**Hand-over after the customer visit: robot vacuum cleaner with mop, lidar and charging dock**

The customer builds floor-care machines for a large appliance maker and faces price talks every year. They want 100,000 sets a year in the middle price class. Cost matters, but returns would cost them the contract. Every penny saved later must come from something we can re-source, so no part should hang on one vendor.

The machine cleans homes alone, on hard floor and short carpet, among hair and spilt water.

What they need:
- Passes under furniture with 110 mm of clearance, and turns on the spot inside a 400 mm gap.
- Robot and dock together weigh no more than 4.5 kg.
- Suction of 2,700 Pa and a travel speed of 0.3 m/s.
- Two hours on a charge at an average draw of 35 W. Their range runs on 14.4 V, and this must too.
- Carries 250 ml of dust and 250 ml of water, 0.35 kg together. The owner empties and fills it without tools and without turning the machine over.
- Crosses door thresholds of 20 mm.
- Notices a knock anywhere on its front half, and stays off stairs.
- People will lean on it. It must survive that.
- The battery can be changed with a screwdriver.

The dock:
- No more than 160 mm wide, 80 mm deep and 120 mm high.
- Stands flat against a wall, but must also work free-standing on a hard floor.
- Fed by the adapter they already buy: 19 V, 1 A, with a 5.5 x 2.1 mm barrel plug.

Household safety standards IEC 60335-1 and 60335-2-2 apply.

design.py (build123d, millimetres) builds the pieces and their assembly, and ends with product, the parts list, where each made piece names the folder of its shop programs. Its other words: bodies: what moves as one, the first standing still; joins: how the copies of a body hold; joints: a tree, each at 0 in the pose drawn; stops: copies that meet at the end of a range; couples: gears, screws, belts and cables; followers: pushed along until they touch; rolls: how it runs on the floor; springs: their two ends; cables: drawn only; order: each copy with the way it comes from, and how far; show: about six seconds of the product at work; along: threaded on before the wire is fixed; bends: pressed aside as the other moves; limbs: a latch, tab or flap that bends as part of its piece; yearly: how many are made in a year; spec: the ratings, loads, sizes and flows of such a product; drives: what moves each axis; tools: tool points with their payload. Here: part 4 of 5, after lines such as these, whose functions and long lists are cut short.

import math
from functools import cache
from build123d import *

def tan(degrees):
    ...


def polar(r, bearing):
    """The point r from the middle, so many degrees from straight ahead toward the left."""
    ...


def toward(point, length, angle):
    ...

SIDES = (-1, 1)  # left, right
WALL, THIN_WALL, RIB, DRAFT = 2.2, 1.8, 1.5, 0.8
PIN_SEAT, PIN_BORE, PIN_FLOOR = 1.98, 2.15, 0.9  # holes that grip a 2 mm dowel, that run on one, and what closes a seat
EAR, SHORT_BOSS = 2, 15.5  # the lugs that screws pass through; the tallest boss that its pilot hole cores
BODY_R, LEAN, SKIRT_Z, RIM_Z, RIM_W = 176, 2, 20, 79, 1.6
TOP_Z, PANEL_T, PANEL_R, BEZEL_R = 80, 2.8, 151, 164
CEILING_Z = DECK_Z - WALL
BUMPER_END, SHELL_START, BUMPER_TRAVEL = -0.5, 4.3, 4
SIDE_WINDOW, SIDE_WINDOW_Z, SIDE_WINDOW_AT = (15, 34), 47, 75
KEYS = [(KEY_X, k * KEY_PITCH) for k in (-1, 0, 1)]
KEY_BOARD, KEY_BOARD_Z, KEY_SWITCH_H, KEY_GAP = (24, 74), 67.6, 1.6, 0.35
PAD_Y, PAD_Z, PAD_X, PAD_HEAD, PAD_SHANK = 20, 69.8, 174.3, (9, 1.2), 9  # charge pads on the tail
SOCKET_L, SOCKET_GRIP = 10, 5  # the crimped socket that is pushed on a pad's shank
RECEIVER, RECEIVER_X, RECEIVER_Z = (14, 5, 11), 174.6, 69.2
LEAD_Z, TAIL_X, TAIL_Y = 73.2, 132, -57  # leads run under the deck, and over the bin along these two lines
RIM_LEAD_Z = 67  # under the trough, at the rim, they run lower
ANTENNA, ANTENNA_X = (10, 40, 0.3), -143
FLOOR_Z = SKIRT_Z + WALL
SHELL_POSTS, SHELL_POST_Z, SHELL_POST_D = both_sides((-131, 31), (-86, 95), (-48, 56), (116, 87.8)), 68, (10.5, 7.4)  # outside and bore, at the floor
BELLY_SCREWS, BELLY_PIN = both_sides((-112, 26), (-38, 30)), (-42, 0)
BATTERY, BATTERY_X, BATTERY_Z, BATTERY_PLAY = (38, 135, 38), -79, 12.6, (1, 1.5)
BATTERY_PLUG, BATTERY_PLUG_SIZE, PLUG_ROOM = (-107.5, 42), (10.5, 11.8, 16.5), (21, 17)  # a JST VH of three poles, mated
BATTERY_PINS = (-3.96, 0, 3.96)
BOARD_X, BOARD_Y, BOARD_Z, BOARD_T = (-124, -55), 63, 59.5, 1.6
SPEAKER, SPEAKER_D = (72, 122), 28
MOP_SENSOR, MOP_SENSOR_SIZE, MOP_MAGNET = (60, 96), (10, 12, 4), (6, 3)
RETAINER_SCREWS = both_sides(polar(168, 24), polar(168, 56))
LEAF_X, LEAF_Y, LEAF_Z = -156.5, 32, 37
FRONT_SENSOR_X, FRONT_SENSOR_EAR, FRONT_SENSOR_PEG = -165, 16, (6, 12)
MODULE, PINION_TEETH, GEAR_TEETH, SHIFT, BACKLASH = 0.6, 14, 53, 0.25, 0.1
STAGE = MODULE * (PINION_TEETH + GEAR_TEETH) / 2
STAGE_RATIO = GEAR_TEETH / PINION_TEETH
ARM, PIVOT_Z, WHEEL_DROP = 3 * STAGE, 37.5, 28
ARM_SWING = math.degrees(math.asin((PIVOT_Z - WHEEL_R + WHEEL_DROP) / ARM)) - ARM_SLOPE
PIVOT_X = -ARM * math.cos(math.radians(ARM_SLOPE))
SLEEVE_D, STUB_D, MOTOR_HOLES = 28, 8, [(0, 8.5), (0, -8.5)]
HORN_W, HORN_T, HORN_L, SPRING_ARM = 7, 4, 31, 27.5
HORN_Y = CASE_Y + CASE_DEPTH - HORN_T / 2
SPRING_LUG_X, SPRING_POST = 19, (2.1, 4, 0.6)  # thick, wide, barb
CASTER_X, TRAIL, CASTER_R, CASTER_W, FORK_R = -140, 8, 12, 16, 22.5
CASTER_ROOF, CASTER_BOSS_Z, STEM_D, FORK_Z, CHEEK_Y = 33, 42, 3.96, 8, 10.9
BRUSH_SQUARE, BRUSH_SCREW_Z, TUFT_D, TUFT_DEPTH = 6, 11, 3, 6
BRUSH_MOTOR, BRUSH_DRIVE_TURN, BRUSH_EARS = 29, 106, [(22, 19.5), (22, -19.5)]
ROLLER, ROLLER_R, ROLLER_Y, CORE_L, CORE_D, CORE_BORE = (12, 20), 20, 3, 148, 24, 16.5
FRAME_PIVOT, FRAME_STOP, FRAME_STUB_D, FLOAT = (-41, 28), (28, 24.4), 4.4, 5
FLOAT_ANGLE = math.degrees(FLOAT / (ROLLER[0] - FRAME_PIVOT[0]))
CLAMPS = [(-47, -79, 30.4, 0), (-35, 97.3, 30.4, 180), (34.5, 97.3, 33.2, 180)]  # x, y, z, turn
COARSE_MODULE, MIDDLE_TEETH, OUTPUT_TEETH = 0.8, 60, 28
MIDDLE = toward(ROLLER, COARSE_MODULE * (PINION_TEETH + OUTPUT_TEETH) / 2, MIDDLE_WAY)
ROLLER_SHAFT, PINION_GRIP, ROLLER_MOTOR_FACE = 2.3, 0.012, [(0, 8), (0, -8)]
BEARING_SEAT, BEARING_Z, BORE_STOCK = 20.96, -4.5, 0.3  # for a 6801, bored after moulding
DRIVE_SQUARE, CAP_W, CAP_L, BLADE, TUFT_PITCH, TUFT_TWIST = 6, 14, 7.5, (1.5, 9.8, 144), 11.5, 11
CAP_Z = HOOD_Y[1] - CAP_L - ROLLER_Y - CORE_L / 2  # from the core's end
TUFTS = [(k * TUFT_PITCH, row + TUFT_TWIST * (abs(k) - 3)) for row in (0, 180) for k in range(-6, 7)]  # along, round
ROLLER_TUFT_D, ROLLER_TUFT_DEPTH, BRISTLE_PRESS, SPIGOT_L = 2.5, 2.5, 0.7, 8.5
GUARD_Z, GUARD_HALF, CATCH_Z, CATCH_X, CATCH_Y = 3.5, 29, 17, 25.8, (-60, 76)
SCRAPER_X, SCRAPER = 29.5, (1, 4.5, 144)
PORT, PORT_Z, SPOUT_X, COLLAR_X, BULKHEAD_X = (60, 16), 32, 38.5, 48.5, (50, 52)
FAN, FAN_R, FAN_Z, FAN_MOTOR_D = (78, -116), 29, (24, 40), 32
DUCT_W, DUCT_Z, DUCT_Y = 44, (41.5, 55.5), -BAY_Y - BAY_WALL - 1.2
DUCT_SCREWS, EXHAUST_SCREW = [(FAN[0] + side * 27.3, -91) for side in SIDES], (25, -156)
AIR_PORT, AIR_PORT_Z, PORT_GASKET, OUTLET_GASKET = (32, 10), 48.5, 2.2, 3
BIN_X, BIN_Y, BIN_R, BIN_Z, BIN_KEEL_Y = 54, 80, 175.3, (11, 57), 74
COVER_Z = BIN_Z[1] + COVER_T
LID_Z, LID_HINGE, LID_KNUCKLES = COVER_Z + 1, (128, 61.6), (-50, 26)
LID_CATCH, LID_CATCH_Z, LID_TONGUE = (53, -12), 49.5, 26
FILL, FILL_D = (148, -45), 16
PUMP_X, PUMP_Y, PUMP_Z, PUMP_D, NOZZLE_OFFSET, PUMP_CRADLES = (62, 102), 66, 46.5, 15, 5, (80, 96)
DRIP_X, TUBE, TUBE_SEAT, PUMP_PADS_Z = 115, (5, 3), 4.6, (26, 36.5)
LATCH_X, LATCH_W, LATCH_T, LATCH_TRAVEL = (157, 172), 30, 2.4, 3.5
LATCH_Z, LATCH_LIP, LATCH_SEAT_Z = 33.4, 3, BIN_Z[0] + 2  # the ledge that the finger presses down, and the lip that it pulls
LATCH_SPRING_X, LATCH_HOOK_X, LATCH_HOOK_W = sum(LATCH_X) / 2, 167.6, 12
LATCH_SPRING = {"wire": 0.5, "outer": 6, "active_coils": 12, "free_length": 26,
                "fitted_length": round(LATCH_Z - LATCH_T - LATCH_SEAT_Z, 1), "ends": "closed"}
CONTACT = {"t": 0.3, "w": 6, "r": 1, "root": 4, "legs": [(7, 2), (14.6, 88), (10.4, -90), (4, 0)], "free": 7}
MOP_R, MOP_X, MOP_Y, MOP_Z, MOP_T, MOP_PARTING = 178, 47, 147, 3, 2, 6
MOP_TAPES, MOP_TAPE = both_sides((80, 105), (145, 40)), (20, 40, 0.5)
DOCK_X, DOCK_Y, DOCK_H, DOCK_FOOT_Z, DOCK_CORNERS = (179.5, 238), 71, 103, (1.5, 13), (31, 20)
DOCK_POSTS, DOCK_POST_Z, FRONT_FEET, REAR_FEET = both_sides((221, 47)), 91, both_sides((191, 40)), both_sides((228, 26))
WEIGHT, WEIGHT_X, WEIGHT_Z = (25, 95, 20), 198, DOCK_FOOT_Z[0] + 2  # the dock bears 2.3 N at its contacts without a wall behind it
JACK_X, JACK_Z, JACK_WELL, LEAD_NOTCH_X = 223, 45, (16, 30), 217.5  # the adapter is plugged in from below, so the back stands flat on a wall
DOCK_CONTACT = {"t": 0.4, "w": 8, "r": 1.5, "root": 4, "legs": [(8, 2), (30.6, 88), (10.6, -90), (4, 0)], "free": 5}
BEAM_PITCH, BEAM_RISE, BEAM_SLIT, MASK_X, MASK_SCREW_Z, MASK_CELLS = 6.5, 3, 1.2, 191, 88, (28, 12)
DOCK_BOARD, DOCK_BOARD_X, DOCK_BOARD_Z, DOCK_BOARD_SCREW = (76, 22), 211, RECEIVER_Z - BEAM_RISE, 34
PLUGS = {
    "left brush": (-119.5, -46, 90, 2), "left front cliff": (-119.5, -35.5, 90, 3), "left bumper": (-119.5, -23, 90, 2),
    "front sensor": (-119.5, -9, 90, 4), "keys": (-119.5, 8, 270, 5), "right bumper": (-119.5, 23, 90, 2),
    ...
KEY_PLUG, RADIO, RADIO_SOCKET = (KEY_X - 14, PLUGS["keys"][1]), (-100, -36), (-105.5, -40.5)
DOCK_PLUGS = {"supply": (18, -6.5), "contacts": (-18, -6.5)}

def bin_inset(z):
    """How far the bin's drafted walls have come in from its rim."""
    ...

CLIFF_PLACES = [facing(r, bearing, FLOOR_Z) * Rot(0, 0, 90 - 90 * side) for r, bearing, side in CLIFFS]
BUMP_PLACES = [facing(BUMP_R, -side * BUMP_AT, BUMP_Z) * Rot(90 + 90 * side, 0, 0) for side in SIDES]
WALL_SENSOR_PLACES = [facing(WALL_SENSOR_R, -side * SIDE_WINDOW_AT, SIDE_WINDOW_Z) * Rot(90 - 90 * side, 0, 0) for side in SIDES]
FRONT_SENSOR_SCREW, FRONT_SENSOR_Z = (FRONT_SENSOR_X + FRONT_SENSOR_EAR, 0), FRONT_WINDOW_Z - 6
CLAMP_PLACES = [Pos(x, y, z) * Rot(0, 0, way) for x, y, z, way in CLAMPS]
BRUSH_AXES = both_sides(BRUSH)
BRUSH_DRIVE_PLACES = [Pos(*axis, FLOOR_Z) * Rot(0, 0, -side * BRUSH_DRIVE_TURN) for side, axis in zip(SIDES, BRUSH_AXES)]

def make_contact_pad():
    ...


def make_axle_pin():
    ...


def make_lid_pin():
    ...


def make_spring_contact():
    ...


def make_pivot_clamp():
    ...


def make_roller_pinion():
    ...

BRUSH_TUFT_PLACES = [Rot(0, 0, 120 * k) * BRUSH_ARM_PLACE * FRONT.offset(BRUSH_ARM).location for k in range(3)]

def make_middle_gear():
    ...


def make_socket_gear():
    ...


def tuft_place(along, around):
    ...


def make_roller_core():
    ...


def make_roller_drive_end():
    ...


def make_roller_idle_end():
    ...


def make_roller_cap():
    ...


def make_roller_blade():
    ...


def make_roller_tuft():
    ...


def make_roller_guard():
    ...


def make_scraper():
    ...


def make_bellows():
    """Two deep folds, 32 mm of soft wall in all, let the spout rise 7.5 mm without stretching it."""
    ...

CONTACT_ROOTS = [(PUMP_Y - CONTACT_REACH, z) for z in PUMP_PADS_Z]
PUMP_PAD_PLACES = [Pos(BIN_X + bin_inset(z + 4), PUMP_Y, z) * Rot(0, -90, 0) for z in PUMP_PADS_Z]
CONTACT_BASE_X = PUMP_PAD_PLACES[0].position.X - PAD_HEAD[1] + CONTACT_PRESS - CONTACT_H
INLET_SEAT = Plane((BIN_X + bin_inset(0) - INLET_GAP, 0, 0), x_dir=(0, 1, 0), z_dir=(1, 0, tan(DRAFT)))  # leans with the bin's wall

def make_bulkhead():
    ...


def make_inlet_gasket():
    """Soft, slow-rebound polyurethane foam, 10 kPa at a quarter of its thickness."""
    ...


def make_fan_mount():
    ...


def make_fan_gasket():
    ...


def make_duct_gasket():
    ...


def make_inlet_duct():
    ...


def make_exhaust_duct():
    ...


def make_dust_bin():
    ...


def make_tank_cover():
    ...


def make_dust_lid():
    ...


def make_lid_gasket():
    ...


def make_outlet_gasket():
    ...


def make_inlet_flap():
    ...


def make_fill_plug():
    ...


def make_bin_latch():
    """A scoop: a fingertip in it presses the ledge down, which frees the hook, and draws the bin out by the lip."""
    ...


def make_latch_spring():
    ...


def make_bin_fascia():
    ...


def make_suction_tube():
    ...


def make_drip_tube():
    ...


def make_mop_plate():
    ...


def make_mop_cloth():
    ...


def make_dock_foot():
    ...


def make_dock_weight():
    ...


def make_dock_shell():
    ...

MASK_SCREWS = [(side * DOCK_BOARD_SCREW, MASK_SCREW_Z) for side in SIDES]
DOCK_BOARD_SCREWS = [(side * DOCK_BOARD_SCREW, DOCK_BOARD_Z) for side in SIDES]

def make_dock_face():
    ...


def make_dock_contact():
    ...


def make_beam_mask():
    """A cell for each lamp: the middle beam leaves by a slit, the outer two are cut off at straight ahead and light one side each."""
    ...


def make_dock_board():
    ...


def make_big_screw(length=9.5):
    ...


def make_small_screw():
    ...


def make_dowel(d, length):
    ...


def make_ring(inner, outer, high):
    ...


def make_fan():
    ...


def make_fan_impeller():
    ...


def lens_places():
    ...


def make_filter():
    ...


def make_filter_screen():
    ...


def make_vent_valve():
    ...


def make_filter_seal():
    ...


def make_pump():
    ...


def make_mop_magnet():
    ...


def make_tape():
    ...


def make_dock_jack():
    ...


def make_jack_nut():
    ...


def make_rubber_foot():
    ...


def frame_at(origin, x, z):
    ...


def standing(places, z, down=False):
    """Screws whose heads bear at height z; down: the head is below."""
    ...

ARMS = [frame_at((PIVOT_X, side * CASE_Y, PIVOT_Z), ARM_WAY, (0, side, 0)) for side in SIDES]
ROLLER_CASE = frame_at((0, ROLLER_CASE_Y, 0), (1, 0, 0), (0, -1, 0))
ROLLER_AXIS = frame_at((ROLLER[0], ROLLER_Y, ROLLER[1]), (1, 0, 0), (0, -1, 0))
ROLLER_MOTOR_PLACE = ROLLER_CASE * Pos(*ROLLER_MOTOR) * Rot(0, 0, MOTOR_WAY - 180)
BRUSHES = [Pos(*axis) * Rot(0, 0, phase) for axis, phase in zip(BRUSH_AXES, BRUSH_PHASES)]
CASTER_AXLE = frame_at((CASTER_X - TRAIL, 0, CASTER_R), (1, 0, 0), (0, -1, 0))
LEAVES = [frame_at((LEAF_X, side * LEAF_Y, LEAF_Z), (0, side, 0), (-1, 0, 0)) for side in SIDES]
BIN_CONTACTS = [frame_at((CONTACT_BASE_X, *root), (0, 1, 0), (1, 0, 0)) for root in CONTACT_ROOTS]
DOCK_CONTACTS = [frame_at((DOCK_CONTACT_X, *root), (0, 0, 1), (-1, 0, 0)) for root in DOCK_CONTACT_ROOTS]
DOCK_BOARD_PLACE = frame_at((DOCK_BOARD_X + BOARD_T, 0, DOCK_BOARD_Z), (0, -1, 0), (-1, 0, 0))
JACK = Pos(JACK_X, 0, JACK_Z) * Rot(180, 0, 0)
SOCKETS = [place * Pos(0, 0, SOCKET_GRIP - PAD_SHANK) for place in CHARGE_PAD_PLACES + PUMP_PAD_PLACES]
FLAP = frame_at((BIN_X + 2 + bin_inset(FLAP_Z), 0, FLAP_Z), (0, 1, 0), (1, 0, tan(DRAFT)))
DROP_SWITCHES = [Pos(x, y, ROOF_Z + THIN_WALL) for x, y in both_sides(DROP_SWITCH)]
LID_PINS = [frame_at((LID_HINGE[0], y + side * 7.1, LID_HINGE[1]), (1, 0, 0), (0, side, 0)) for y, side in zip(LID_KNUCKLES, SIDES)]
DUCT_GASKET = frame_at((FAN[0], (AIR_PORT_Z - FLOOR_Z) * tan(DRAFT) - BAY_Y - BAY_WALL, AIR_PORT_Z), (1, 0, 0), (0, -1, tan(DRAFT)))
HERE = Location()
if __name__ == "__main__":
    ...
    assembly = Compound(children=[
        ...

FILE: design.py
        ROLLER_MOTOR_PLACE * Pos(0, 0, 7.4) * make_roller_pinion(),  # Roller pinion-1
        ROLLER_CASE * Pos(*MIDDLE, PIN_FLOOR) * make_dowel(2, 14),  # Middle pin-1
        ROLLER_CASE * Pos(*MIDDLE, 2.5) * make_middle_gear(),  # Middle gear-1

        ROLLER_CASE * Pos(*ROLLER) * make_socket_gear(),  # Socket gear-1
        ROLLER_CASE * Pos(*ROLLER, BEARING_Z) * make_ring(15.3, 21, 5),  # Roller bearing outer ring-1
        ROLLER_CASE * Pos(*ROLLER, BEARING_Z) * make_ring(12, 14.9, 5),  # Roller bearing inner ring-1
        ROLLER_AXIS * make_roller_core(),  # Roller core-1
        ROLLER_AXIS * Pos(0, 0, CORE_L / 2) * make_roller_drive_end(),  # Roller drive end-1
        ROLLER_AXIS * Pos(0, 0, -CORE_L / 2) * Rot(180, 0, 0) * make_roller_idle_end(),  # Roller idle end-1
        ROLLER_AXIS * Pos(0, 0, SPIGOT_L - CORE_L / 2) * make_axle_pin(),  # Roller pin-1
        ROLLER_AXIS * Pos(0, 0, -CORE_L / 2 - CAP_Z) * Rot(180, 0, 0) * make_roller_cap(),  # Roller cap-1
        *[ROLLER_AXIS * Rot(0, 0, side * 90) * Pos(CORE_D / 2 - 2.3, BLADE[0] / 2) * Rot(90, 0, 0) * make_roller_blade() for side in SIDES],  # Roller blade
        *[ROLLER_AXIS * tuft_place(*tuft) * make_roller_tuft() for tuft in TUFTS],  # Roller tuft
        HERE * make_roller_guard(),  # Roller guard-1
        Pos(SCRAPER_X - SCRAPER[0] / 2, ROLLER_Y, GUARD_Z + 1.4) * Rot(0, 90, 0) * make_scraper(),  # Scraper-1
        *[place * make_pivot_clamp() for place in CLAMP_PLACES],  # Pivot clamp
        *[Pos(x, y, z + 1) * make_big_screw() for x, y, z, _ in CLAMPS],  # Clamp screw
        HERE * make_bellows(),  # Bellows-1
        HERE * make_bulkhead(),  # Bulkhead-1
        INLET_SEAT.location * make_inlet_gasket(),  # Inlet gasket-1
        *[place * make_spring_contact() for place in BIN_CONTACTS],  # Bay contact
        *[place * Rot(180, 0, 0) * make_small_screw() for place in BIN_CONTACTS],  # Bay contact screw
        Pos(*FAN) * make_fan_mount(),  # Fan mount-1
        Pos(*FAN) * make_fan(),  # Fan-1
        Pos(*FAN) * make_fan_impeller(),  # Fan impeller-1
        Pos(*FAN, FAN_Z[1]) * make_fan_gasket(),  # Fan gasket-1
        DUCT_GASKET * make_duct_gasket(),  # Duct gasket-1
        HERE * make_inlet_duct(),  # Inlet duct-1
        *[place * make_big_screw() for place in standing(DUCT_SCREWS, DUCT_Z[0] + EAR + 0.03)],  # Inlet duct screw
        HERE * make_exhaust_duct(),  # Exhaust duct-1
        Pos(*EXHAUST_SCREW, FLOOR_Z + EAR) * make_big_screw(),  # Exhaust duct screw-1
        HERE * make_dust_bin(),  # Dust bin-1
        HERE * make_tank_cover(),  # Tank cover-1
        HERE * make_bin_fascia(),  # Bin fascia-1
        HERE * make_dust_lid(),  # Dust lid-1
        *[place * make_lid_pin() for place in LID_PINS],  # Lid pin
        Pos(0, 0, LID_Z - 1.5) * make_lid_gasket(),  # Lid gasket-1
        HERE * make_filter(),  # Filter-1
        HERE * make_filter_seal(),  # Filter seal-1
        HERE * make_filter_screen(),  # Filter screen-1
        frame_at((FAN[0], bin_inset(AIR_PORT_Z) - BIN_Y, AIR_PORT_Z), (1, 0, 0), (0, -1, -tan(DRAFT))) * make_outlet_gasket(),  # Outlet gasket-1
        FLAP * make_inlet_flap(),  # Inlet flap-1
        Pos(*FILL, COVER_Z) * make_fill_plug(),  # Fill plug-1
        Pos(*FILL, COVER_Z + 2.2) * make_vent_valve(),  # Vent valve-1
        HERE * make_bin_latch(),  # Bin latch-1
        Pos(LATCH_SPRING_X, 0, LATCH_SEAT_Z) * make_latch_spring(),  # Latch spring-1
        HERE * make_pump(),  # Pump-1
        HERE * make_suction_tube(),  # Suction tube-1
        HERE * make_drip_tube(),  # Drip tube-1
        *[place * make_contact_pad() for place in PUMP_PAD_PLACES],  # Pump pad
        HERE * make_mop_plate(),  # Mop plate-1
        Pos(*MOP_SENSOR, SKIRT_Z - 0.5 - MOP_MAGNET[1]) * make_mop_magnet(),  # Mop magnet-1
        *[Pos(*place, MOP_Z + MOP_TAPE[2]) * make_tape() for place in MOP_TAPES],  # Hook tape
        *[Pos(*place, MOP_Z) * make_tape() for place in MOP_TAPES],  # Loop tape
        HERE * make_mop_cloth(),  # Mop cloth-1
        HERE * make_dock_foot(),  # Dock foot-1
        Pos(WEIGHT_X, 0, WEIGHT_Z) * make_dock_weight(),  # Dock weight-1
        HERE * make_dock_shell(),  # Dock shell-1
        HERE * make_dock_face(),  # Dock face-1
        *[place * make_big_screw() for place in standing(DOCK_POSTS, DOCK_POST_Z - EAR, True)],  # Dock screw
        HERE * make_beam_mask(),  # Beam mask-1
        *[Pos(MASK_X + RIB, y, z) * Rot(0, 90, 0) * make_small_screw() for y, z in MASK_SCREWS],  # Beam mask screw
        DOCK_BOARD_PLACE * make_dock_board(),  # Dock board-1
        *[Pos(DOCK_BOARD_X + BOARD_T, y, z) * Rot(0, 90, 0) * make_small_screw() for y, z in DOCK_BOARD_SCREWS],  # Dock board screw
        *[place * make_dock_contact() for place in DOCK_CONTACTS],  # Dock contact
        *[place * Rot(180, 0, 0) * make_small_screw() for place in DOCK_CONTACTS],  # Dock contact screw
        JACK * make_dock_jack(),  # Dock jack-1
        JACK * Pos(0, 0, -WALL - 4) * make_jack_nut(),  # Jack nut-1
        *[Pos(*place, DOCK_FOOT_Z[0]) * make_rubber_foot() for place in FRONT_FEET + REAR_FEET],  # Rubber foot
    ])


# ---------------------------------------------------------------- product
UP, DOWN, AHEAD, BEHIND, LEFT, RIGHT = [0, 0, 1], [0, 0, -1], [-1, 0, 0], [1, 0, 0], [0, -1, 0], [0, 1, 0]
POLES = ("red", "black")
HANDS = (("left", 1, -1), ("right", 2, 1))  # name, copy number, side
WHITE, BLACK, GREY, IVORY = "#f3f4f7 plastic", "#141416 plastic", "#4a4c50 plastic", "#ece8dc plastic"


def copies(name, first, last=None):
    return [f"{name}-{k}" for k in range(first, (last or first) + 1)]


def share(name, hand, each):
    """The copies that the left (1) or the right (2) unit has."""
    return copies(name, (hand - 1) * each + 1, hand * each)


def ones(*names):
    return [f"{name}-1" for name in names]


def made(folder, material, finish, **more):
    return {"folder": folder, "material": material, "finish": finish, **more}


def unit(name, grams, finish=BLACK, **more):
    return {"bought": name, "grams": grams, "finish": finish, **more}


def tapped(d, pitch, places, z0, z1):
    return [{"male": False, "d": d, "pitch": pitch, "from": [x, y, z0], "to": [x, y, z1]} for x, y in places]


def put(names, way=None, travel=80):
    names = [names] if isinstance(names, str) else names
    return {"put": names, "from": list(way), "travel": travel} if way else {"put": names}


def hinge(name, on, at, axis, **more):
    return {"name": name, "type": "hinge", "on": on, "moves": name, "at": list(at), "axis": axis, **more}


def slide(name, on, at, axis, travel, **more):
    return {"name": name, "type": "slide", "on": on, "moves": name, "at": list(at), "axis": list(axis), "range": travel, **more}


def spot(place, x=0, y=0, z=0):
    return list((place * Pos(x, y, z)).position)


def heading(place, x, y, z):
    return [a - b for a, b in zip(spot(place, x, y, z), spot(place))]


def cable(d, colour, *corners, on="body", to=None):
    """A lead that runs straight between its corners and rounds each; `to` is the body that its last stretch moves with."""
    points, through = [Vector(*corner) for corner in corners], []
    ways = [(b - a).normalized() for a, b in zip(points, points[1:])]
    through.append([on, list(points[0]), list(ways[0])])
    for corner, before, after in zip(points[1:], ways, ways[1:]):
        lead = 3.3 * d * tan(before.get_angle(after) / 2)
        through += [[on, list(corner - before * lead), list(before)], [on, list(corner + after * lead), list(after)]]
    through.append([to or on, list(points[-1]), list(ways[-1])])
    if to:
        del through[-2]
    return {"d": d, "finish": f"{colour} plastic", "through": through}


def from_plug(plug, d, colour, *corners, shift=0, lift=0, to=None):
    """A lead that rises out of a plug of the main board, turns over under the deck, and keeps that height at corners that give none."""
    x, y, turned, _ = PLUGS[plug]
    start = toward((x, y), shift, turned)
    return cable(d, colour, (*start, BOARD_Z + BOARD_T), *[(*c, LEAD_Z + lift)[:3] for c in (start, *corners)], to=to)


def twin(plug, d, *corners):
    """The red and the black lead of a plug, side by side."""
    shifts = [toward((0, 0), side, PLUGS[plug][2]) for side in SIDES]
    return [from_plug(plug, d, colour, *[(c[0] + dx, c[1] + dy, *c[2:]) for c in corners], shift=side, lift=side * d / 2)
            for side, colour, (dx, dy) in zip(SIDES, POLES, shifts)]


def ribbon(plug, d, *corners, to=None):
    """One lead for each pin of a plug that stands across the way, side by side."""
    _, _, turned, pins = PLUGS[plug]
    shifts = [1.1 * d * (k - (pins - 1) / 2) for k in range(pins)]
    return [from_plug(plug, d, colour, *[(*toward(c, shift, turned), *c[2:]) for c in corners], shift=shift, to=to)
            for shift, colour in zip(shifts, (*POLES, "white", "yellow", "blue", "green"))]


def drop_to(place):
    """The last two corners of a lead that comes down on a terminal."""
    return (*place[:2], RIM_LEAD_Z), place


def to_tail(lane, y, z, end_x):
    """Round the lidar, through the hooks over the bin, and down to a terminal in the tail."""
    run = [(-45, -36 + lane), (-15, TAIL_Y + lane), (TAIL_X - lane, TAIL_Y + lane), (TAIL_X - lane, y), (TAIL_X + 9, y)]
    return [*run, (TAIL_X + 19, y, z), (end_x, y, z)]


WHEEL_MOTOR = "DC motor 370, 12 V 5600 rpm 15 mNm stall, 2 mm D shaft, with Hall encoder"
ROLLER_MOTOR_NAME = "DC motor 385, 14.4 V 12 W 11500 rpm, knurled 2.3 mm shaft, with PTC stall protector"
BRUSH_DRIVE = "side brush gear motor 12 V 1.5 W, 40:1, with PTC stall protector"
FAN_NAME = "brushless fan motor 14.4 V 40 W 27000 rpm with impeller and scroll, 2700 Pa, with driver and speed output"
LIDAR = "lidar unit 5 V 2 W, 360 degrees, with belt motor"
TAPE = "hook-and-loop fastener 20 x 40, with a self-adhesive hook side"
BIG, SMALL = {"bought": "TAPPING 2.9x9.5"}, {"bought": "TAPPING 2.2x6.5"}
PAD = made("contact_pad", "brass C260", "nickel")
KNURLED_PIN = made("axle_pin", "cold-heading steel C10C", "nickel")

pieces = {
    "Chassis": made("chassis", "PC-ABS", WHITE),
    "Bottom cover": made("bottom_cover", "ABS", WHITE),
    "Top shell": made("top_shell", "PC-ABS", WHITE),
    "Top panel": made("top_panel", "PC-ABS", "#fafbfd plastic"),
    "Bezel": made("bezel", "ABS", "#cdced1 plastic"),
    "Front trim": made("front_trim", "ABS", "#96979a plastic"),
    "Rear trim": made("rear_trim", "ABS", "#96979a plastic"),
    "Turret cap": made("turret_cap", "PC-ABS", "#fafbfd plastic"),
    "Key frame": made("key_frame", "PC", "#cdced1 plastic"),
    "Keypad": made("keypad", "silicone", "#f6f6f8 plastic"),
    "Bumper": made("bumper", "PC-ABS", WHITE),
    "Front window": made("front_window", "PC", BLACK),
    "Side window": made("side_window", "PC", BLACK),
    "Bumper retainer": made("bumper_retainer", "ABS", WHITE),
    "Bumper spring": made("bumper_spring", "stainless spring steel 301", "stainless steel", flexible=True),
    "Main board": made("main_board", "FR4", "green"),
    "Key board": made("key_board", "FR4", "green"),
    "Dock board": made("dock_board", "FR4", "green"),
    "Battery pad": made("battery_pad", "foam", "black foam"),
    "Counterweight": made("counterweight", "mild steel S235", "zinc steel"),
    "Charge pad": PAD,
    "Pump pad": PAD,
    "Bay contact": made("spring_contact", "phosphor bronze", "gold", flexible=True),
    "Dock contact": made("dock_contact", "phosphor bronze", "gold", flexible=True),
    "Left gear case": made("left_gear_case", "PA6-GF30", BLACK),
    "Right gear case": made("right_gear_case", "PA6-GF30", BLACK),
    "Gear lid": made("gear_lid", "PA6-GF30", BLACK),
    "Wheel pinion": made("wheel_pinion", "PA6", IVORY),
    "Step gear": made("step_gear", "acetal (POM)", IVORY),
    "Axle gear": made("axle_gear", "acetal (POM)", IVORY),
    "Wheel axle": made("wheel_axle", "cold-heading steel C10C", "nickel"),
    "Wheel hub": made("wheel_hub", "ABS", GREY),
    "Tyre": made("tyre", "TPE", "black rubber"),
    "Left wheel housing": made("left_wheel_housing", "ABS", WHITE),
    "Right wheel housing": made("right_wheel_housing", "ABS", WHITE),
    "Wheel spring": made("wheel_spring", "spring steel", "steel"),
    "Caster fork": made("caster_fork", "acetal (POM)", WHITE),
    "Caster roller": made("caster_roller", "PA6", "#b4b6b6 plastic"),
    "Caster stem": made("caster_stem", "cold-heading steel C10C", "nickel"),
    "Caster axle": KNURLED_PIN,
    "Roller pin": KNURLED_PIN,
    "Lid pin": made("lid_pin", "cold-heading steel C10C", "nickel"),
    "Side brush": made("side_brush", "TPE", GREY),  # a polyurethane grade, which takes the tufts' glue
    "Roller frame": made("roller_frame", "PA6-GF30", GREY),
    "Roller gear case": made("roller_gear_case", "PA6-GF30", BLACK),
    "Roller gear lid": made("roller_gear_lid", "PA6-GF30", BLACK),
    "Roller pinion": made("roller_pinion", "brass C360", "brass"),
    "Middle gear": made("middle_gear", "PA6", IVORY),
    "Socket gear": made("socket_gear", "acetal (POM)", IVORY),
    "Roller core": made("roller_core", "ABS", "#e2572b plastic"),
    "Roller drive end": made("roller_drive_end", "ABS", GREY),
    "Roller idle end": made("roller_idle_end", "ABS", GREY),
    "Roller cap": made("roller_cap", "acetal (POM)", IVORY),
    "Roller blade": made("roller_blade", "rubber EPDM", "#e2572b rubber"),
    "Roller guard": made("roller_guard", "ABS", "#b4b6b6 plastic"),
    "Scraper": made("scraper", "rubber EPDM", "grey rubber"),
    "Pivot clamp": made("pivot_clamp", "galvanised steel DX51D", "zinc steel"),
    "Bellows": made("bellows", "silicone", "black rubber"),
    "Bulkhead": made("bulkhead", "ABS", BLACK),
    "Inlet gasket": made("inlet_gasket", "foam", "black foam"),
    "Fan mount": made("fan_mount", "silicone", "grey rubber"),
    "Fan gasket": made("fan_gasket", "foam", "black foam"),
    "Duct gasket": made("duct_gasket", "foam", "black foam"),
    "Inlet duct": made("inlet_duct", "ABS", WHITE),
    "Exhaust duct": made("exhaust_duct", "ABS", BLACK),
    "Dust bin": made("dust_bin", "ABS", "clear"),
    "Tank cover": made("tank_cover", "ABS", "clear"),
    "Dust lid": made("dust_lid", "ABS", "clear"),
    "Bin fascia": made("bin_fascia", "PC-ABS", WHITE),
    "Bin latch": made("bin_latch", "ABS", "#96979a plastic"),
    "Latch spring": made("latch_spring", "stainless steel 304", "stainless steel"),
    "Lid gasket": made("lid_gasket", "foam", "black foam"),
    "Outlet gasket": made("outlet_gasket", "foam", "black foam"),
    "Inlet flap": made("inlet_flap", "rubber EPDM", "black rubber", flexible=True),
    "Fill plug": made("fill_plug", "silicone", "grey rubber"),
    "Mop plate": made("mop_plate", "ABS", "#6b6c6e plastic"),
    "Mop cloth": made("mop_cloth", "fabric", "white fabric"),
    "Dock foot": made("dock_foot", "ABS", "#e4e4e6 plastic"),
    "Dock shell": made("dock_shell", "ABS", "#e9e9eb plastic"),
    "Dock face": made("dock_face", "PC", BLACK),
    "Dock weight": made("dock_weight", "mild steel S235", "zinc steel"),
    "Beam mask": made("beam_mask", "ABS", BLACK),
    "Wheel motor": unit(WHEEL_MOTOR, 56, "zinc steel", threads=tapped(3, 0.5, MOTOR_HOLES, 0, -4.5)),
    "Wheel motor rotor": unit(WHEEL_MOTOR, 2.5, "steel"),
    "Roller motor": unit(ROLLER_MOTOR_NAME, 82, "zinc steel", threads=tapped(2.5, 0.45, ROLLER_MOTOR_FACE, 0, -4.5)),
    "Roller motor rotor": unit(ROLLER_MOTOR_NAME, 1.7, "steel"),
    "Brush drive": unit(BRUSH_DRIVE, 52),
    "Brush drive shaft": unit(BRUSH_DRIVE, 3, IVORY, threads=tapped(3, 0.5, [(0, 0)], BRUSH_SCREW_Z + 1.5, BRUSH_SCREW_Z + 10)),
    "Fan": unit(FAN_NAME, 130),
    "Fan impeller": unit(FAN_NAME, 25, GREY),
    "Lidar base": unit(LIDAR, 140),
    "Lidar head": unit(LIDAR, 48, "#5a66ad plastic"),
    "Lidar lens": unit("infrared lens 12 mm", 0.6, "#0c0e22 plastic"),
    "Battery": unit("lithium-ion battery pack 14.4 V 6000 mAh, 4S2P 18650, with protection board, thermistor and lead", 400, "#2a62c9 plastic"),
    "Battery plug": unit("connector JST VH, 3 poles, 10 A, header and plug", 2.5, IVORY),
    "Pad socket": unit("crimp socket for a 3 mm pin", 0.3, "brass", material="brass C260"),
    "Antenna": unit("self-adhesive foil antenna 2.4 GHz, with U.FL lead", 1),
    "Mop sensor": unit("Hall sensor module 3.3 V", 1),
    "Mop magnet": {"bought": "MAGNET 6x3"},
    "Vent valve": unit("silicone duckbill valve 3 mm", 0.1, "grey rubber", material="silicone"),
    "Pump": unit("diaphragm water pump 5 V 1 W with check valves", 18, IVORY),
    "Suction tube": unit("silicone tube 5 x 3", 1, "clear", material="silicone", tube=TUBE[0]),
    "Drip tube": unit("silicone tube 5 x 3", 1, "clear", material="silicone", tube=TUBE[0]),
    "Filter": unit("HEPA filter cartridge 58 x 44 x 15", 14, "white fabric"),
    "Filter screen": unit("nylon filter mesh in a frame 61 x 46", 2, GREY),
    "Filter seal": unit("self-adhesive foam tape 10 x 3", 0.4, "black foam", material="foam"),
    "Speaker": unit("speaker 28 mm, 8 ohm 1 W", 7),
    "Cliff sensor": unit("infrared cliff sensor module 3.3 V", 4),
    "Wall sensor": unit("infrared wall sensor module 3.3 V", 5),
    "Front sensor": unit("infrared obstacle sensor module 3.3 V", 7),
    "Docking receiver": unit("twin infrared receiver module with divider, 38 kHz, 3.3 V", 1.2),
    "Bumper switch": unit("plunger switch 30 V 0.1 A, 4 mm travel, side lug", 2),
    "Bumper switch plunger": unit("plunger switch 30 V 0.1 A, 4 mm travel, side lug", 0.2, IVORY),
    "Drop switch": unit("plunger switch 30 V 0.1 A, 4 mm travel, end lug", 2),
    "Drop switch plunger": unit("plunger switch 30 V 0.1 A, 4 mm travel, end lug", 0.2, IVORY),
    "Axle bush": unit("sintered bronze bush 4 x 7 x 4", 0.7, "bronze", material="sintered bronze"),
    "Brush tuft": unit("nylon bristle tuft 3 x 45", 0.3, "#55565a plastic", material="PA6"),
    "Roller tuft": unit("nylon bristle tuft 2.5 x 11", 0.1, BLACK, material="PA6"),
    "Hook tape": unit(TAPE, 0.2, "white fabric", material="fabric"),
    "Loop tape": unit(TAPE, 0.2, "white fabric", material="fabric"),
    "Roller bearing outer ring": {"bought": "BEARING 6801"},
    "Roller bearing inner ring": {"bought": "BEARING 6801"},
    "Gear pin": {"bought": "ISO2338 2x18"},
    "Middle pin": {"bought": "ISO2338 2x14"},
    "Stem clip": {"bought": "DIN6799 3.2"},
    "Dock jack": {"bought": "JACK 5.5x2.1"},
    "Jack nut": {"bought": "ISO4035 M8x1"},
    "Rubber foot": {"bought": "FOOT 10x1.5"},
    # The machine screws have a locking patch; the tapping screws lock in the threads that they form
    "Wheel motor screw": {"bought": "ISO7045 M3x5"},
    "Brush screw": {"bought": "ISO7045 M3x8"},
    "Roller motor screw": {"bought": "ISO7045 M2.5x5"},
    "Counterweight screw": {"bought": "TAPPING 2.9x19"},
    **{f"{name} screw": BIG for name in ("Cover", "Shell", "Lidar", "Bumper switch", "Cliff sensor", "Wall sensor", "Front sensor", "Front board",
                                         "Housing", "Brush drive", "Clamp", "Inlet duct", "Exhaust duct", "Dock")},
    **{f"{name} screw": SMALL for name in ("Key board", "Retainer", "Spring", "Rear board", "Gear lid", "Drop switch", "Roller case",
                                           "Roller lid", "Bay contact", "Beam mask", "Dock board", "Dock contact")},
}

bodies = {
    "body": ones("Chassis"),
    "dock": ones("Dock foot", "Dock weight", "Dock shell", "Dock face", "Beam mask", "Dock board", "Dock jack", "Jack nut") + copies("Rubber foot", 1, 4)
    + [c for name in ("Dock screw", "Beam mask screw", "Dock board screw", "Dock contact", "Dock contact screw") for c in copies(name, 1, 2)],
    "bumper": ones("Bumper", "Front trim", "Front window", "Bumper retainer") + copies("Side window", 1, 2) + copies("Retainer screw", 1, len(RETAINER_SCREWS)),
    "lidar": ones("Lidar head") + copies("Lidar lens", 1, 2),
    "fan": ones("Fan impeller"),
    "caster": ones("Caster fork", "Caster stem", "Stem clip", "Caster axle"),
    "caster roller": ones("Caster roller"),
    "roller frame": ones("Roller frame", "Roller gear case", "Roller gear lid", "Roller motor", "Middle pin", "Roller bearing outer ring",
                         "Roller cap", "Roller guard", "Scraper")
    + [c for name in ("Roller case screw", "Roller lid screw", "Roller motor screw") for c in copies(name, 1, 2)],
    "roller": ones("Roller core", "Roller drive end", "Roller idle end", "Roller pin", "Socket gear", "Roller bearing inner ring")
    + copies("Roller blade", 1, 2) + copies("Roller tuft", 1, len(TUFTS)),
    "middle gear": ones("Middle gear"),
    "roller rotor": ones("Roller motor rotor", "Roller pinion"),
    "bin": ones("Dust bin", "Tank cover", "Bin fascia", "Filter", "Filter seal", "Outlet gasket", "Inlet flap", "Fill plug", "Latch spring")
    + ones("Filter screen", "Vent valve", "Pump", "Suction tube", "Drip tube") + copies("Pump pad", 1, 2) + copies("Pad socket", 3, 4) + copies("Lid pin", 1, 2),
    "dust lid": ones("Dust lid", "Lid gasket"),
    "latch": ones("Bin latch"),
}

joins = [
    # Panel, bezel, trims and antenna are on tape. Welds are ultrasonic, on energy directors that melt away
    *[[name, "Top shell-1", "glue"] for name in ones("Top panel", "Bezel", "Rear trim", "Key frame", "Docking receiver", "Antenna")],
    ["Turret cap-1", "Top shell-1", "weld"],
    *[[name, "Top shell-1", "press"] for name in copies("Charge pad", 1, 2)],
    # The pads' leads are crimped in sockets, and the leaves' leads soldered on before the leaves are fitted: no iron comes near the plastic
    *[[socket, stud, "press"] for socket, stud in zip(copies("Pad socket", 1, 4), copies("Charge pad", 1, 2) + copies("Pump pad", 1, 2))],
    ["Battery plug-1", "Main board-1", "solder"],
    *[[name, "Lidar head-1", "glue"] for name in copies("Lidar lens", 1, 2)],  # they come fitted in the bought lidar
    ["Front trim-1", "Bumper-1", "glue"],
    *[[name, "Bumper-1", "weld"] for name in ones("Front window") + copies("Side window", 1, 2)],
    ["Battery pad-1", "Chassis-1", "glue"], ["Speaker-1", "Chassis-1", "glue"], ["Mop sensor-1", "Chassis-1", "glue"],
    ["Caster stem-1", "Caster fork-1", "press"], ["Caster axle-1", "Caster fork-1", "press"], ["Stem clip-1", "Caster stem-1", "snap"],
    ["Roller pinion-1", "Roller motor rotor-1", "press"], *[["Middle pin-1", half, "press"] for half in ones("Roller gear case", "Roller gear lid")],
    ["Roller bearing outer ring-1", "Roller gear case-1", "press"], ["Roller bearing inner ring-1", "Socket gear-1", "press"],
    ["Roller drive end-1", "Roller core-1", "weld"], ["Roller idle end-1", "Roller core-1", "weld"], ["Roller pin-1", "Roller idle end-1", "press"],
    *[[name, "Roller core-1", "glue"] for name in copies("Roller blade", 1, 2)],
    *[[name, "Roller core-1", "press"] for name in copies("Roller tuft", 1, len(TUFTS))],  # each over a wire anchor that bites into the hole
    ["Roller guard-1", "Roller frame-1", "snap"], ["Scraper-1", "Roller guard-1", "glue"],
    ["Bellows-1", "Bulkhead-1", "press"],  # its other tongue is pressed into the floating spout
    ["Inlet gasket-1", "Bulkhead-1", "glue"],
    ["Fan mount-1", "Chassis-1", "press"], ["Fan-1", "Fan mount-1", "press"], ["Fan gasket-1", "Fan-1", "glue"], ["Duct gasket-1", "Chassis-1", "glue"],
    ["Tank cover-1", "Dust bin-1", "weld"], ["Bin fascia-1", "Dust bin-1", "weld"], ["Lid gasket-1", "Dust lid-1", "glue"],
    ["Outlet gasket-1", "Dust bin-1", "glue"], ["Filter seal-1", "Filter-1", "glue"], ["Fill plug-1", "Tank cover-1", "press"],
    ["Vent valve-1", "Fill plug-1", "press"],
    ["Inlet flap-1", "Dust bin-1", "glue"],  # along its top edge only
    ["Pump-1", "Dust bin-1", "glue"], ["Suction tube-1", "Pump-1", "press"], ["Drip tube-1", "Pump-1", "press"], ["Drip tube-1", "Dust bin-1", "press"],
    *[[name, "Dust bin-1", "press"] for name in copies("Pump pad", 1, 2)],
    *[[name, "Tank cover-1", "press"] for name in copies("Lid pin", 1, 2)],
    ["Mop plate-1", "Chassis-1", "snap"], ["Mop magnet-1", "Mop plate-1", "glue"],
    *[[name, "Mop plate-1", "glue"] for name in copies("Hook tape", 1, 4)],
    *[[name, "Mop cloth-1", "sew"] for name in copies("Loop tape", 1, 4)],
    *[[name, "Dock foot-1", "glue"] for name in copies("Rubber foot", 1, 4) + ones("Dock weight")],
]

joints = [
    slide("dock", "body", (DOCK_X[0], 0, PAD_Z), BEHIND, [0, 400], loose=True),
    slide("bumper", "body", (-BODY_R, 0, LEAF_Z), BEHIND, [0, BUMPER_TRAVEL]),
    hinge("lidar", "body", (0, 0, 70), UP),
    hinge("fan", "body", (*FAN, 20), UP),
    hinge("caster", "body", (CASTER_X, 0, CASTER_ROOF + 4), UP),
    hinge("caster roller", "caster", spot(CASTER_AXLE), RIGHT),
    hinge("roller frame", "body", (FRAME_PIVOT[0], 0, FRAME_PIVOT[1]), RIGHT, range=[-FLOAT_ANGLE, 0]),
    hinge("roller", "roller frame", spot(ROLLER_AXIS), RIGHT),
    hinge("middle gear", "roller frame", spot(ROLLER_CASE, *MIDDLE, 7), RIGHT),
    hinge("roller rotor", "roller frame", spot(ROLLER_MOTOR_PLACE), RIGHT),
    slide("latch", "bin", (LATCH_SPRING_X, 0, LATCH_Z), DOWN, [0, LATCH_TRAVEL]),
    slide("bin", "body", (BIN_X, 0, FLOOR_Z), BEHIND, [0, 140], comes_out=True, after={"dock": 200, "latch": LATCH_TRAVEL}),
    hinge("dust lid", "bin", (LID_HINGE[0], 0, LID_HINGE[1]), RIGHT, range=[0, 174], holds_by=ones("Dust lid", "Dust bin"),
          after={"dock": 200, "latch": LATCH_TRAVEL, "bin": 140, "lid catch": 6}),
]
stops = [
    {"joint": "bumper", "at": 0, "between": ones("Bumper retainer", "Chassis")},
    {"joint": "bumper", "at": BUMPER_TRAVEL, "between": ones("Bumper retainer", "Chassis")},
    {"joint": "roller frame", "at": 0, "between": ones("Roller frame", "Chassis")},
    {"joint": "roller frame", "at": -FLOAT_ANGLE, "between": ["Roller frame-1", "Pivot clamp-3"]},
    {"joint": "latch", "at": 0, "between": ones("Bin latch", "Tank cover")},
    {"joint": "latch", "at": LATCH_TRAVEL, "between": ones("Bin latch", "Dust bin")},
]
couples = [
    {"follows": "middle gear", "drive": "roller", "ratio": -OUTPUT_TEETH / PINION_TEETH, "between": ones("Middle gear", "Socket gear")},
    {"follows": "roller rotor", "drive": "middle gear", "ratio": -MIDDLE_TEETH / PINION_TEETH, "between": ones("Roller pinion", "Middle gear")},
]
drives = [
    {"joint": "roller", "by": ones("Roller motor", "Roller motor rotor"), "rated": 0.07, "peak": 0.27, "speed": 7200},
    {"joint": "lidar", "by": ones("Lidar base", "Lidar head"), "rated": 0.004, "peak": 0.012, "speed": 2160},
    {"joint": "fan", "by": ones("Fan", "Fan impeller"), "rated": 0.0105, "peak": 0.025, "speed": 162000},  # 65 m/s at the blades' tips
]
springs = [{"copy": "Latch spring-1", "from": ["bin", [LATCH_SPRING_X, 0, LATCH_SEAT_Z]],
            "to": ["latch", [LATCH_SPRING_X, 0, LATCH_SEAT_Z + LATCH_SPRING["fitted_length"]]]}]
limbs = [
    {"name": "flap", "of": "Inlet flap-1", "box": [[-PORT[0], -2 * PORT[1], -1], [PORT[0], 0, 2]],
     "at": spot(FLAP, 0, 0, 0.25), "axis": LEFT, "range": [0, 60]},
    {"name": "lid catch", "of": "Dust lid-1", "box": [[LID_CATCH[0] - 2, LID_CATCH[1] - 5, LID_CATCH_Z - 4], [BIN_X, LID_CATCH[1] + 5, LID_Z - 0.1]],
     "at": [LID_CATCH[0] - 0.8, LID_CATCH[1], LID_Z], "axis": RIGHT, "range": [0, 6]},
    *[{"name": f"{name} key", "of": "Keypad-1", "box": [[x - 6.5, y - 6.1, KEY_BOARD_Z + BOARD_T + 1], [x + 6.5, y + 6.1, TOP_Z + 1]],
       "at": [x + 6.5, y, CEILING_Z - 0.5], "axis": LEFT, "range": [0, 5.3]} for name, (x, y) in zip(("home", "power", "spot"), KEYS)],
]
followers, arm_steps = [], []

for (hand, k, side), arm, bump, drop in zip(HANDS, ARMS, BUMP_PLACES, DROP_SWITCHES):
    case, housing = ones(f"{hand.title()} gear case", f"{hand.title()} wheel housing")
    first, second = share("Step gear", k, 2)
    bushes = share("Axle bush", k, 2)
    motor, rotor, pinion, gear, axle, hub, tyre, lid = (f"{name}-{k}" for name in (
        "Wheel motor", "Wheel motor rotor", "Wheel pinion", "Axle gear", "Wheel axle", "Wheel hub", "Tyre", "Gear lid"))
    outward, inward = [0, side, 0], [0, -side, 0]
    bodies.update({
        f"{hand} arm": [case, lid, motor, *bushes, *share("Gear lid screw", k, 3), *share("Wheel motor screw", k, 2), *share("Gear pin", k, 2)],
        f"{hand} wheel": [axle, gear, hub, tyre],
        f"{hand} second gear": [second],
        f"{hand} first gear": [first],
        f"{hand} rotor": [rotor, pinion],
        f"{hand} brush": [f"Brush drive shaft-{k}", f"Side brush-{k}", f"Brush screw-{k}", *share("Brush tuft", k, 3)],
        f"{hand} bumper switch": [f"Bumper switch plunger-{k}"],
        f"{hand} drop switch": [f"Drop switch plunger-{k}"],
    })
    # The pins lie between two blind seats, the bushes between shoulders, and the pinion on a flat under the lid's keeper
    joins += [[pinion, rotor, "press"], *[[bush, case, "press"] for bush in bushes], [gear, axle, "press"], [hub, axle, "press"], [tyre, hub, "overmould"],
              *[[pin, half, "press"] for pin in share("Gear pin", k, 2) for half in (case, lid)],
              *[[tuft, f"Side brush-{k}", "glue"] for tuft in share("Brush tuft", k, 3)]]
    joints += [
        hinge(f"{hand} arm", "body", spot(arm), RIGHT, range=[0, ARM_SWING], lifted=True),
        hinge(f"{hand} wheel", f"{hand} arm", spot(arm, ARM), RIGHT),
        hinge(f"{hand} second gear", f"{hand} arm", spot(arm, 2 * STAGE, 0, 10), RIGHT),
        hinge(f"{hand} first gear", f"{hand} arm", spot(arm, STAGE, 0, 6), RIGHT),
        hinge(f"{hand} rotor", f"{hand} arm", spot(arm), RIGHT),
        hinge(f"{hand} brush", "body", (*BRUSH_AXES[k - 1], FLOOR_Z), UP),
        slide(f"{hand} bumper switch", "body", spot(bump), heading(bump, -1, 0, 0), [0, 4]),
        slide(f"{hand} drop switch", "body", spot(drop), DOWN, [0, 4]),
    ]
    stops += [{"joint": f"{hand} arm", "at": at, "between": [case, housing]} for at in (0, ARM_SWING)]
    couples += [
        {"follows": f"{hand} second gear", "drive": f"{hand} wheel", "ratio": -STAGE_RATIO, "between": [second, gear]},
        {"follows": f"{hand} first gear", "drive": f"{hand} second gear", "ratio": -STAGE_RATIO, "between": [first, second]},
        {"follows": f"{hand} rotor", "drive": f"{hand} first gear", "ratio": -STAGE_RATIO, "between": [pinion, first]},
    ]
    drives += [
        {"joint": f"{hand} wheel", "by": [motor, rotor], "rated": 0.12, "peak": 0.55, "speed": 492},
        {"joint": f"{hand} brush", "by": [f"Brush drive-{k}", f"Brush drive shaft-{k}"], "rated": 0.03, "peak": 0.1, "speed": 1500},
    ]
    followers += [
        {"joint": f"{hand} bumper switch", "between": [f"Bumper switch plunger-{k}", "Bumper-1"], "toward": -1},
        {"joint": f"{hand} drop switch", "between": [f"Drop switch plunger-{k}", case], "toward": 1},
    ]
    springs += [
        {"copy": f"Wheel spring-{k}", "from": ["body", [SPRING_LUG_X, side * HORN_Y, PIVOT_Z + SPRING_ARM]],
         "to": [f"{hand} arm", [PIVOT_X + HORN_W / 2, side * HORN_Y, PIVOT_Z + SPRING_ARM]]},
        {"copy": f"Bumper spring-{k}", "from": ["body", spot(LEAVES[k - 1])], "to": ["bumper", spot(LEAVES[k - 1], 37, 0, 2.5)]},
    ]
    arm_steps += [
        {"group": f"{hand} wheel", "steps": [put(hub), put(tyre, inward, 30)]},  # the tyre is moulded on the hub
        {"group": f"{hand} axle", "steps": [put(axle), put(gear, inward, 45)]},
        {"group": f"{hand} arm", "steps": [
            put(case), put([bushes[0], *share("Gear pin", k, 2)], outward, 30), put(bushes[1], inward, 10),
            put([motor, rotor], inward, 30), put(share("Wheel motor screw", k, 2), outward, 30),
            put(pinion, outward, 30), put(first, outward, 30), put(second, outward, 30), put(f"@{hand} axle", outward, 50),
            put(f"@{hand} wheel", inward, 30), put(lid, outward, 20), put(share("Gear lid screw", k, 3), outward, 20)]},
        put(f"@{hand} arm", UP), put(housing, UP), put(share("Housing screw", k, 3), UP),
        put([f"Drop switch-{k}", f"Drop switch plunger-{k}"], UP, 30), put(f"Drop switch screw-{k}", UP, 30), put(f"Wheel spring-{k}", UP, 30),
        {"group": f"{hand} brush", "steps": [put(f"Side brush-{k}"), *[
            put(tuft, heading(BRUSHES[k - 1] * place, 0, 0, 1), 12) for place, tuft in zip(BRUSH_TUFT_PLACES, share("Brush tuft", k, 3))]]},
    ]

order = [
    put("Chassis-1"),
    {"group": "caster", "steps": [put("Caster fork-1"), put("Caster stem-1", DOWN, 45), put("Caster roller-1", DOWN, 30), put("Caster axle-1", LEFT, 50)]},
    put("@caster", DOWN, 50), put("Stem clip-1", LEFT, 8),
    put("Counterweight-1", UP), put(copies("Counterweight screw", 1, 2), UP),
    put(copies("Cliff sensor", 1, 4), UP), put(copies("Cliff sensor screw", 1, 4), UP),
    *[put([f"Brush drive-{k}", f"Brush drive shaft-{k}"], UP) for k in (1, 2)], put(copies("Brush drive screw", 1, 4), UP),
    *arm_steps,
    {"group": "roller drive", "steps": [
        put("Roller gear case-1"), put("Middle pin-1", LEFT, 30), put(ones("Roller bearing outer ring", "Roller bearing inner ring"), LEFT, 30),
        put(ones("Roller motor", "Roller motor rotor"), RIGHT, 30), put(copies("Roller motor screw", 1, 2), LEFT, 30), put("Roller pinion-1", LEFT, 30),
        put("Socket gear-1", LEFT, 30)]},
    {"group": "roller frame", "steps": [
        put("Roller frame-1"), put("@roller drive", LEFT, 60), put(copies("Roller case screw", 1, 2), LEFT, 30), put("Middle gear-1", LEFT, 30),
        put("Roller gear lid-1", LEFT, 20), put(copies("Roller lid screw", 1, 2), LEFT, 20)]},
    {"group": "bulkhead", "steps": [
        put("Bulkhead-1"), put(copies("Bay contact", 1, 2), AHEAD, 30), put(copies("Bay contact screw", 1, 2), AHEAD, 20),
        put("Bellows-1", AHEAD, 20), put("Inlet gasket-1", BEHIND, 10)]},
    {"group": "suction", "steps": [put("@roller frame"), put("@bulkhead", BEHIND, 30)]},  # the bellows is pressed into the spout on the bench
    put("@suction", UP), put(copies("Pivot clamp", 1, 3), UP), put(copies("Clamp screw", 1, 3), UP),
    put("Fan mount-1", UP), put(ones("Fan", "Fan impeller"), UP), put("Fan gasket-1", UP),
    put("Exhaust duct-1", UP), put("Exhaust duct screw-1", UP), put(ones("Speaker", "Mop sensor"), UP),
    put("Duct gasket-1", UP), put("Inlet duct-1", UP), put(copies("Inlet duct screw", 1, 2), UP),
    *[put([f"Bumper switch-{k}", f"Bumper switch plunger-{k}"], UP) for k in (1, 2)], put(copies("Bumper switch screw", 1, 2), UP),
    put(copies("Wall sensor", 1, 2) + ones("Front sensor"), UP), put(copies("Wall sensor screw", 1, 2) + ones("Front sensor screw"), UP),
    put(copies("Bumper spring", 1, 2), AHEAD, 30), put(copies("Spring screw", 1, 2), AHEAD, 30),
    {"group": "main board", "steps": [put("Main board-1"), put("Battery plug-1", DOWN, 20)]},
    put("@main board", UP), put(copies("Front board screw", 1, 2) + copies("Rear board screw", 1, 2), UP),
    {"group": "bin", "steps": [
        put("Dust bin-1"), put(copies("Pump pad", 1, 2), AHEAD, 15), put(copies("Pad socket", 3, 4), BEHIND, 6),
        put("Inlet flap-1", UP, 50), put("Outlet gasket-1", LEFT, 10),
        {"group": "pump", "steps": [put("Pump-1"), put(ones("Suction tube", "Drip tube"), BEHIND, 10)]}, put("@pump", UP, 50),
        put("Latch spring-1", UP, 40), put("Bin latch-1", UP, 40), put("Tank cover-1", UP, 20), put("Bin fascia-1", BEHIND, 60),
        {"group": "filter", "steps": [put("Filter-1"), put("Filter seal-1", DOWN, 50)]}, put("@filter", UP, 60), put("Filter screen-1", UP, 60),
        put("Fill plug-1", UP, 15), put("Vent valve-1", UP, 10),
        {"group": "dust lid", "steps": [put("Dust lid-1"), put("Lid gasket-1", DOWN, 10)]}, put("@dust lid", AHEAD, 85),
        put("Lid pin-1", LEFT, 15), put("Lid pin-2", RIGHT, 15)]},
    put("@bin", BEHIND, 150),
    {"group": "top shell", "steps": [
        put("Top shell-1"), put(copies("Charge pad", 1, 2), BEHIND, 15), put(copies("Pad socket", 1, 2), AHEAD, 6), put("Docking receiver-1", AHEAD, 8),
        put("Turret cap-1", UP, 40), put("Antenna-1", DOWN, 20), put("Keypad-1", DOWN, 20), put("Key board-1", DOWN, 20), put(copies("Key board screw", 1, 2), DOWN, 20),
        {"group": "lidar", "steps": [put(ones("Lidar base", "Lidar head")), *[
            put(f"Lidar lens-{n + 1}", heading(place, 1, 0, 0), 10) for n, place in enumerate(lens_places())]]},
        put("@lidar", DOWN, 90), put(copies("Lidar screw", 1, 4), DOWN, 50)]},
    put("@top shell", UP), put(copies("Shell screw", 1, len(SHELL_POSTS)), DOWN, 70),
    {"group": "bumper", "steps": [
        put("Bumper-1"), put("Front window-1", BEHIND, 15), put("Front trim-1", UP, 15),
        *[put(f"Side window-{k}", (*polar(-1, -side * SIDE_WINDOW_AT), 0), 15) for _, k, side in HANDS]]},
    put("@bumper", AHEAD, 200), put("Bumper retainer-1", DOWN, 30), put(copies("Retainer screw", 1, len(RETAINER_SCREWS)), DOWN, 30),
    put("Rear trim-1", UP, 30), put("Bezel-1", UP, 30), put("Key frame-1", UP, 30), put("Top panel-1", UP, 30),
    put("Battery pad-1", DOWN, 60), put("Battery-1", DOWN, 60), put("Bottom cover-1", DOWN, 30), put(copies("Cover screw", 1, len(BELLY_SCREWS)), DOWN, 30),
    {"group": "roller", "steps": [
        put("Roller core-1"), put("Roller drive end-1", LEFT, 20),
        {"group": "idle end", "steps": [put("Roller idle end-1"), put("Roller pin-1", LEFT, 30)]}, put("@idle end", RIGHT, 20),
        put("Roller blade-1", DOWN, 10), put("Roller blade-2", UP, 10),
        *[put(f"Roller tuft-{n + 1}", heading(ROLLER_AXIS * tuft_place(*tuft), 0, 0, 1), 6) for n, tuft in enumerate(TUFTS)], put("Roller cap-1", RIGHT, 15)]},
    {"put": ["@roller"], "path": [[0, 5.1, 0], [0, 0, -50]]},
    {"group": "guard", "steps": [put("Roller guard-1"), put("Scraper-1", DOWN, 10)]}, put("@guard", DOWN, 30),
    put("@left brush", DOWN, 30), put("@right brush", DOWN, 30), put(copies("Brush screw", 1, 2), DOWN, 30),
    # The loop tapes are sewn to the cloth first, and come with it
    {"group": "mop", "steps": [
        put("Mop plate-1"), put("Mop magnet-1", UP, 10), *[put([f"Hook tape-{k}", f"Loop tape-{k}"], DOWN, 10) for k in range(1, 5)], put("Mop cloth-1", DOWN, 10)]},
    put("@mop", DOWN, 30),
    {"group": "dock face", "steps": [
        put("Dock face-1"), put(copies("Dock contact", 1, 2), BEHIND, 40), put(copies("Dock contact screw", 1, 2), BEHIND, 30),
        put("Beam mask-1", BEHIND, 30), put(copies("Beam mask screw", 1, 2), BEHIND, 40),
        put("Dock board-1", BEHIND, 30), put(copies("Dock board screw", 1, 2), BEHIND, 30)]},
    {"group": "dock", "steps": [
        put("Dock foot-1"), put("Dock weight-1", UP, 30), put("Dock jack-1", DOWN, 60), put("Jack nut-1", UP, 20),
        put("@dock face", UP, 100), put("Dock shell-1", UP, 110), put(copies("Dock screw", 1, 2), DOWN, 110), put(copies("Rubber foot", 1, 4), DOWN, 10)]},
    put("@dock", BEHIND, 60),
]

# Rails
#   19 V 1 A     plug-in adapter (not drawn) > dock jack > dock board's fuse > dock contacts > charge pads ("charge") > diode > charger
#   16.8 V 0.8 A charger chip with its own current and voltage loops and the pack's thermistor; it needs no controller, and revives a flat pack
#   14.4 V 6 A   battery ("battery") > 7 A fuse > switched rail of all motors, which the controller cuts at the power key
#   5 V 1.5 A    step-down converter behind the power latch, fed by battery or dock; the power key or the dock wakes it, the controller holds it
#                and lets go after a long press or on a low pack. Lidar and pump are behind a switch of their own
#   3.3 V 0.5 A  regulator: controller, radio, gyro, encoders, sensors, switches and keys
# Drivers and inputs, each with the plug of its cable
#   wheel motors, 1 A at stall     two H-bridges; their Hall encoders go to timer inputs ("left wheel", "right wheel")
#   fan, 3 A                       its own driver, with a PWM input and a speed output ("fan")
#   roller 0.9 A, brushes 0.15 A   low-side MOSFETs with flyback diodes, a resettable fuse and a shunt that tells a jam ("roller", "left brush", "right brush")
#   pump 0.2 A, speaker            low-side MOSFETs ("pump", by way of the bay's contacts, which also tell that the bin is in; "speaker")
#   lidar and its motor            serial port and a PWM output ("lidar")
#   cliff, wall, front sensors     analogue inputs ("left front cliff", "left flank", "front sensor" and the right ones)
#   bumper and drop switches       pulled-up inputs ("left bumper", "left drop" and the right ones)
#   keys, docking receiver, mop    digital inputs ("keys", "beacon", "mop"); two more tell the dock's voltage and the end of the charge
#   radio                          coaxial lead to the antenna under the deck
# A flat cable is drawn by its thickness. The battery's lead is long enough to be plugged in before the pack goes in, and those to
# the top shell have a loop to spare beside the board, so that it lifts off plugged in
FAN_PLUG, FAN_SOCKET = (*PLUGS["fan"][:2], BOARD_Z + BOARD_T + 3), (FAN[0] + FAN_R + 5, FAN[1] + 3, FAN_Z[0] + 5)
LIDAR_BEND, LIDAR_SOCKET = (-52.6, PLUGS["lidar"][1]), (-40, PLUGS["lidar"][1], 59.5)
cables = [
    *ribbon("front sensor", 1, *drop_to((FRONT_SENSOR_X + 5, PLUGS["front sensor"][1], FRONT_SENSOR_Z + 12))),
    *ribbon("keys", 0.9, (*KEY_PLUG, KEY_BOARD_Z + BOARD_T + 1)),
    *ribbon("lidar", 1, LIDAR_BEND, (*LIDAR_BEND, LIDAR_SOCKET[2]), LIDAR_SOCKET),
    cable(2.6, "black", FAN_PLUG, (-38, *FAN_PLUG[1:]), (-20, -68, RIM_LEAD_Z), (30, -92, RIM_LEAD_Z),
          *drop_to((FAN_SOCKET[0] + 9, *FAN_SOCKET[1:])), FAN_SOCKET),
    from_plug("beacon", 1, "white", *to_tail(0, 0, RECEIVER_Z, RECEIVER_X - RECEIVER[2])),
    from_plug("mop", 1, "white", (-46.5, 42), (-38.5, 71), (28, 95), *drop_to((*MOP_SENSOR, FLOOR_Z + MOP_SENSOR_SIZE[2]))),
    *twin("speaker", 1, (-44, 38), (-36, 68), (30, 92), *drop_to((*SPEAKER, FLOOR_Z + 7))),
    cable(1.1, "grey", (*RADIO_SOCKET, BOARD_Z + BOARD_T), (*RADIO_SOCKET, LEAD_Z), (-114, -16, LEAD_Z), (ANTENNA_X, -16, CEILING_Z - ANTENNA[2] - 0.55)),
]
for pin, d, colour in zip(BATTERY_PINS, (1.8, 1.3, 1.8), ("red", "yellow", "black")):
    x, y = BATTERY_PLUG[0], BATTERY_PLUG[1] + pin
    cables += [cable(d, colour, (x, y, BOARD_Z - BATTERY_PLUG_SIZE[2]), (x, y, FLOOR_Z + 4), (BATTERY_X - BATTERY[0] / 2, y, FLOOR_Z + 4))]
for side, colour, (contact_y, contact_z), charge_socket, pump_socket in zip(SIDES, POLES, CONTACT_ROOTS, SOCKETS[:2], SOCKETS[2:]):
    x, y, z = spot(ROLLER_MOTOR_PLACE, side * 10.5, 0, -42)
    tail_y, pump_y, jack = contact_y - CONTACT["root"] + 0.8 + side * 0.55, PUMP_Y + side * 5.5, spot(JACK, 0, side * 2, -13)
    supply, contacts = (spot(DOCK_BOARD_PLACE, u + side, v) for u, v in DOCK_PLUGS.values())
    leaf, crimp = spot(DOCK_CONTACTS[side > 0], 0.6 - DOCK_CONTACT["root"]), spot(pump_socket, z=-SOCKET_L)
    cables += [
        from_plug("charge", 1.2, colour, *to_tail(side * 1.6, side * PAD_Y, PAD_Z, spot(charge_socket, z=-SOCKET_L)[0]), shift=side),
        from_plug("roller", 1.2, colour, (-48, y + 10 + side), (-48, y + 10 + side, z), (x, y + 10, z), (x, y, z), shift=side, to="roller frame"),
        from_plug("pump", 1, colour, (-52, 17 + side), (-52, 17 + side, 52.5), (CONTACT_BASE_X - 3.5, tail_y, 52.5),
                  (CONTACT_BASE_X - 3.5, tail_y, contact_z), (CONTACT_BASE_X, tail_y, contact_z), shift=side),
        cable(0.8, colour, crimp, (crimp[0] + 3.5, *crimp[1:]), (crimp[0] + 3.5, pump_y, crimp[2]), (PUMP_X[0] - 3, pump_y, crimp[2]),
              (PUMP_X[0] - 3, pump_y, PUMP_Z), (PUMP_X[0], pump_y, PUMP_Z), on="bin"),
        cable(1.2, colour, supply, (JACK_X + 4, *supply[1:]), (JACK_X + 4, supply[1], 68), (*jack[:2], 68), jack, on="dock"),
        cable(1.2, colour, contacts, (JACK_X + 3, *contacts[1:]), (JACK_X + 3, contacts[1], 51.5), (204, contacts[1], 51.5), (204, *leaf[1:]), leaf, on="dock"),
    ]
for (hand, k, side), arm in zip(HANDS, ARMS):
    socket, motor = spot(arm, 0, -side * 9.2, -37), spot(BRUSH_DRIVE_PLACES[k - 1], BRUSH_MOTOR, 0, 29)
    switch_x, switch_y, switch_z = spot(DROP_SWITCHES[k - 1], 0, -side * 3.5, 6.5)
    cables += [
        *ribbon(f"{hand} wheel", 1.2, (socket[0], side * 77), (socket[0], side * 77, socket[2]), socket, to=f"{hand} arm"),
        from_plug(f"{hand} front cliff", 1, "white", *drop_to(spot(CLIFF_PLACES[k - 1], 0, 0, 9))),
        from_plug(f"{hand} flank", 1, "white", (-98, side * 100), (-76, side * 138, RIM_LEAD_Z),
                  *drop_to(spot(WALL_SENSOR_PLACES[k - 1], -4.5, 0, side * 13)), shift=2),
        from_plug(f"{hand} flank", 1, "white", (-101, side * 101), (-78, side * 141, RIM_LEAD_Z), (-45, side * 160.5, RIM_LEAD_Z),
                  *drop_to(spot(CLIFF_PLACES[k + 1], 0, 0, 9)), shift=-4),
        *twin(f"{hand} bumper", 1, (-139, side * 23), (-136, side * 52), (-132, side * 84, RIM_LEAD_Z), *drop_to(spot(BUMP_PLACES[k - 1], -9, 0, -side * 3.5))),
        *twin(f"{hand} drop", 1, (-76, side * 86), (switch_x, side * 112, switch_z), (switch_x, switch_y, switch_z)),
        *[from_plug(f"{hand} brush", 1, colour, *drop_to((motor[0] + pole * 8, *motor[1:])), shift=pole) for pole, colour in zip(SIDES, POLES)],
    ]
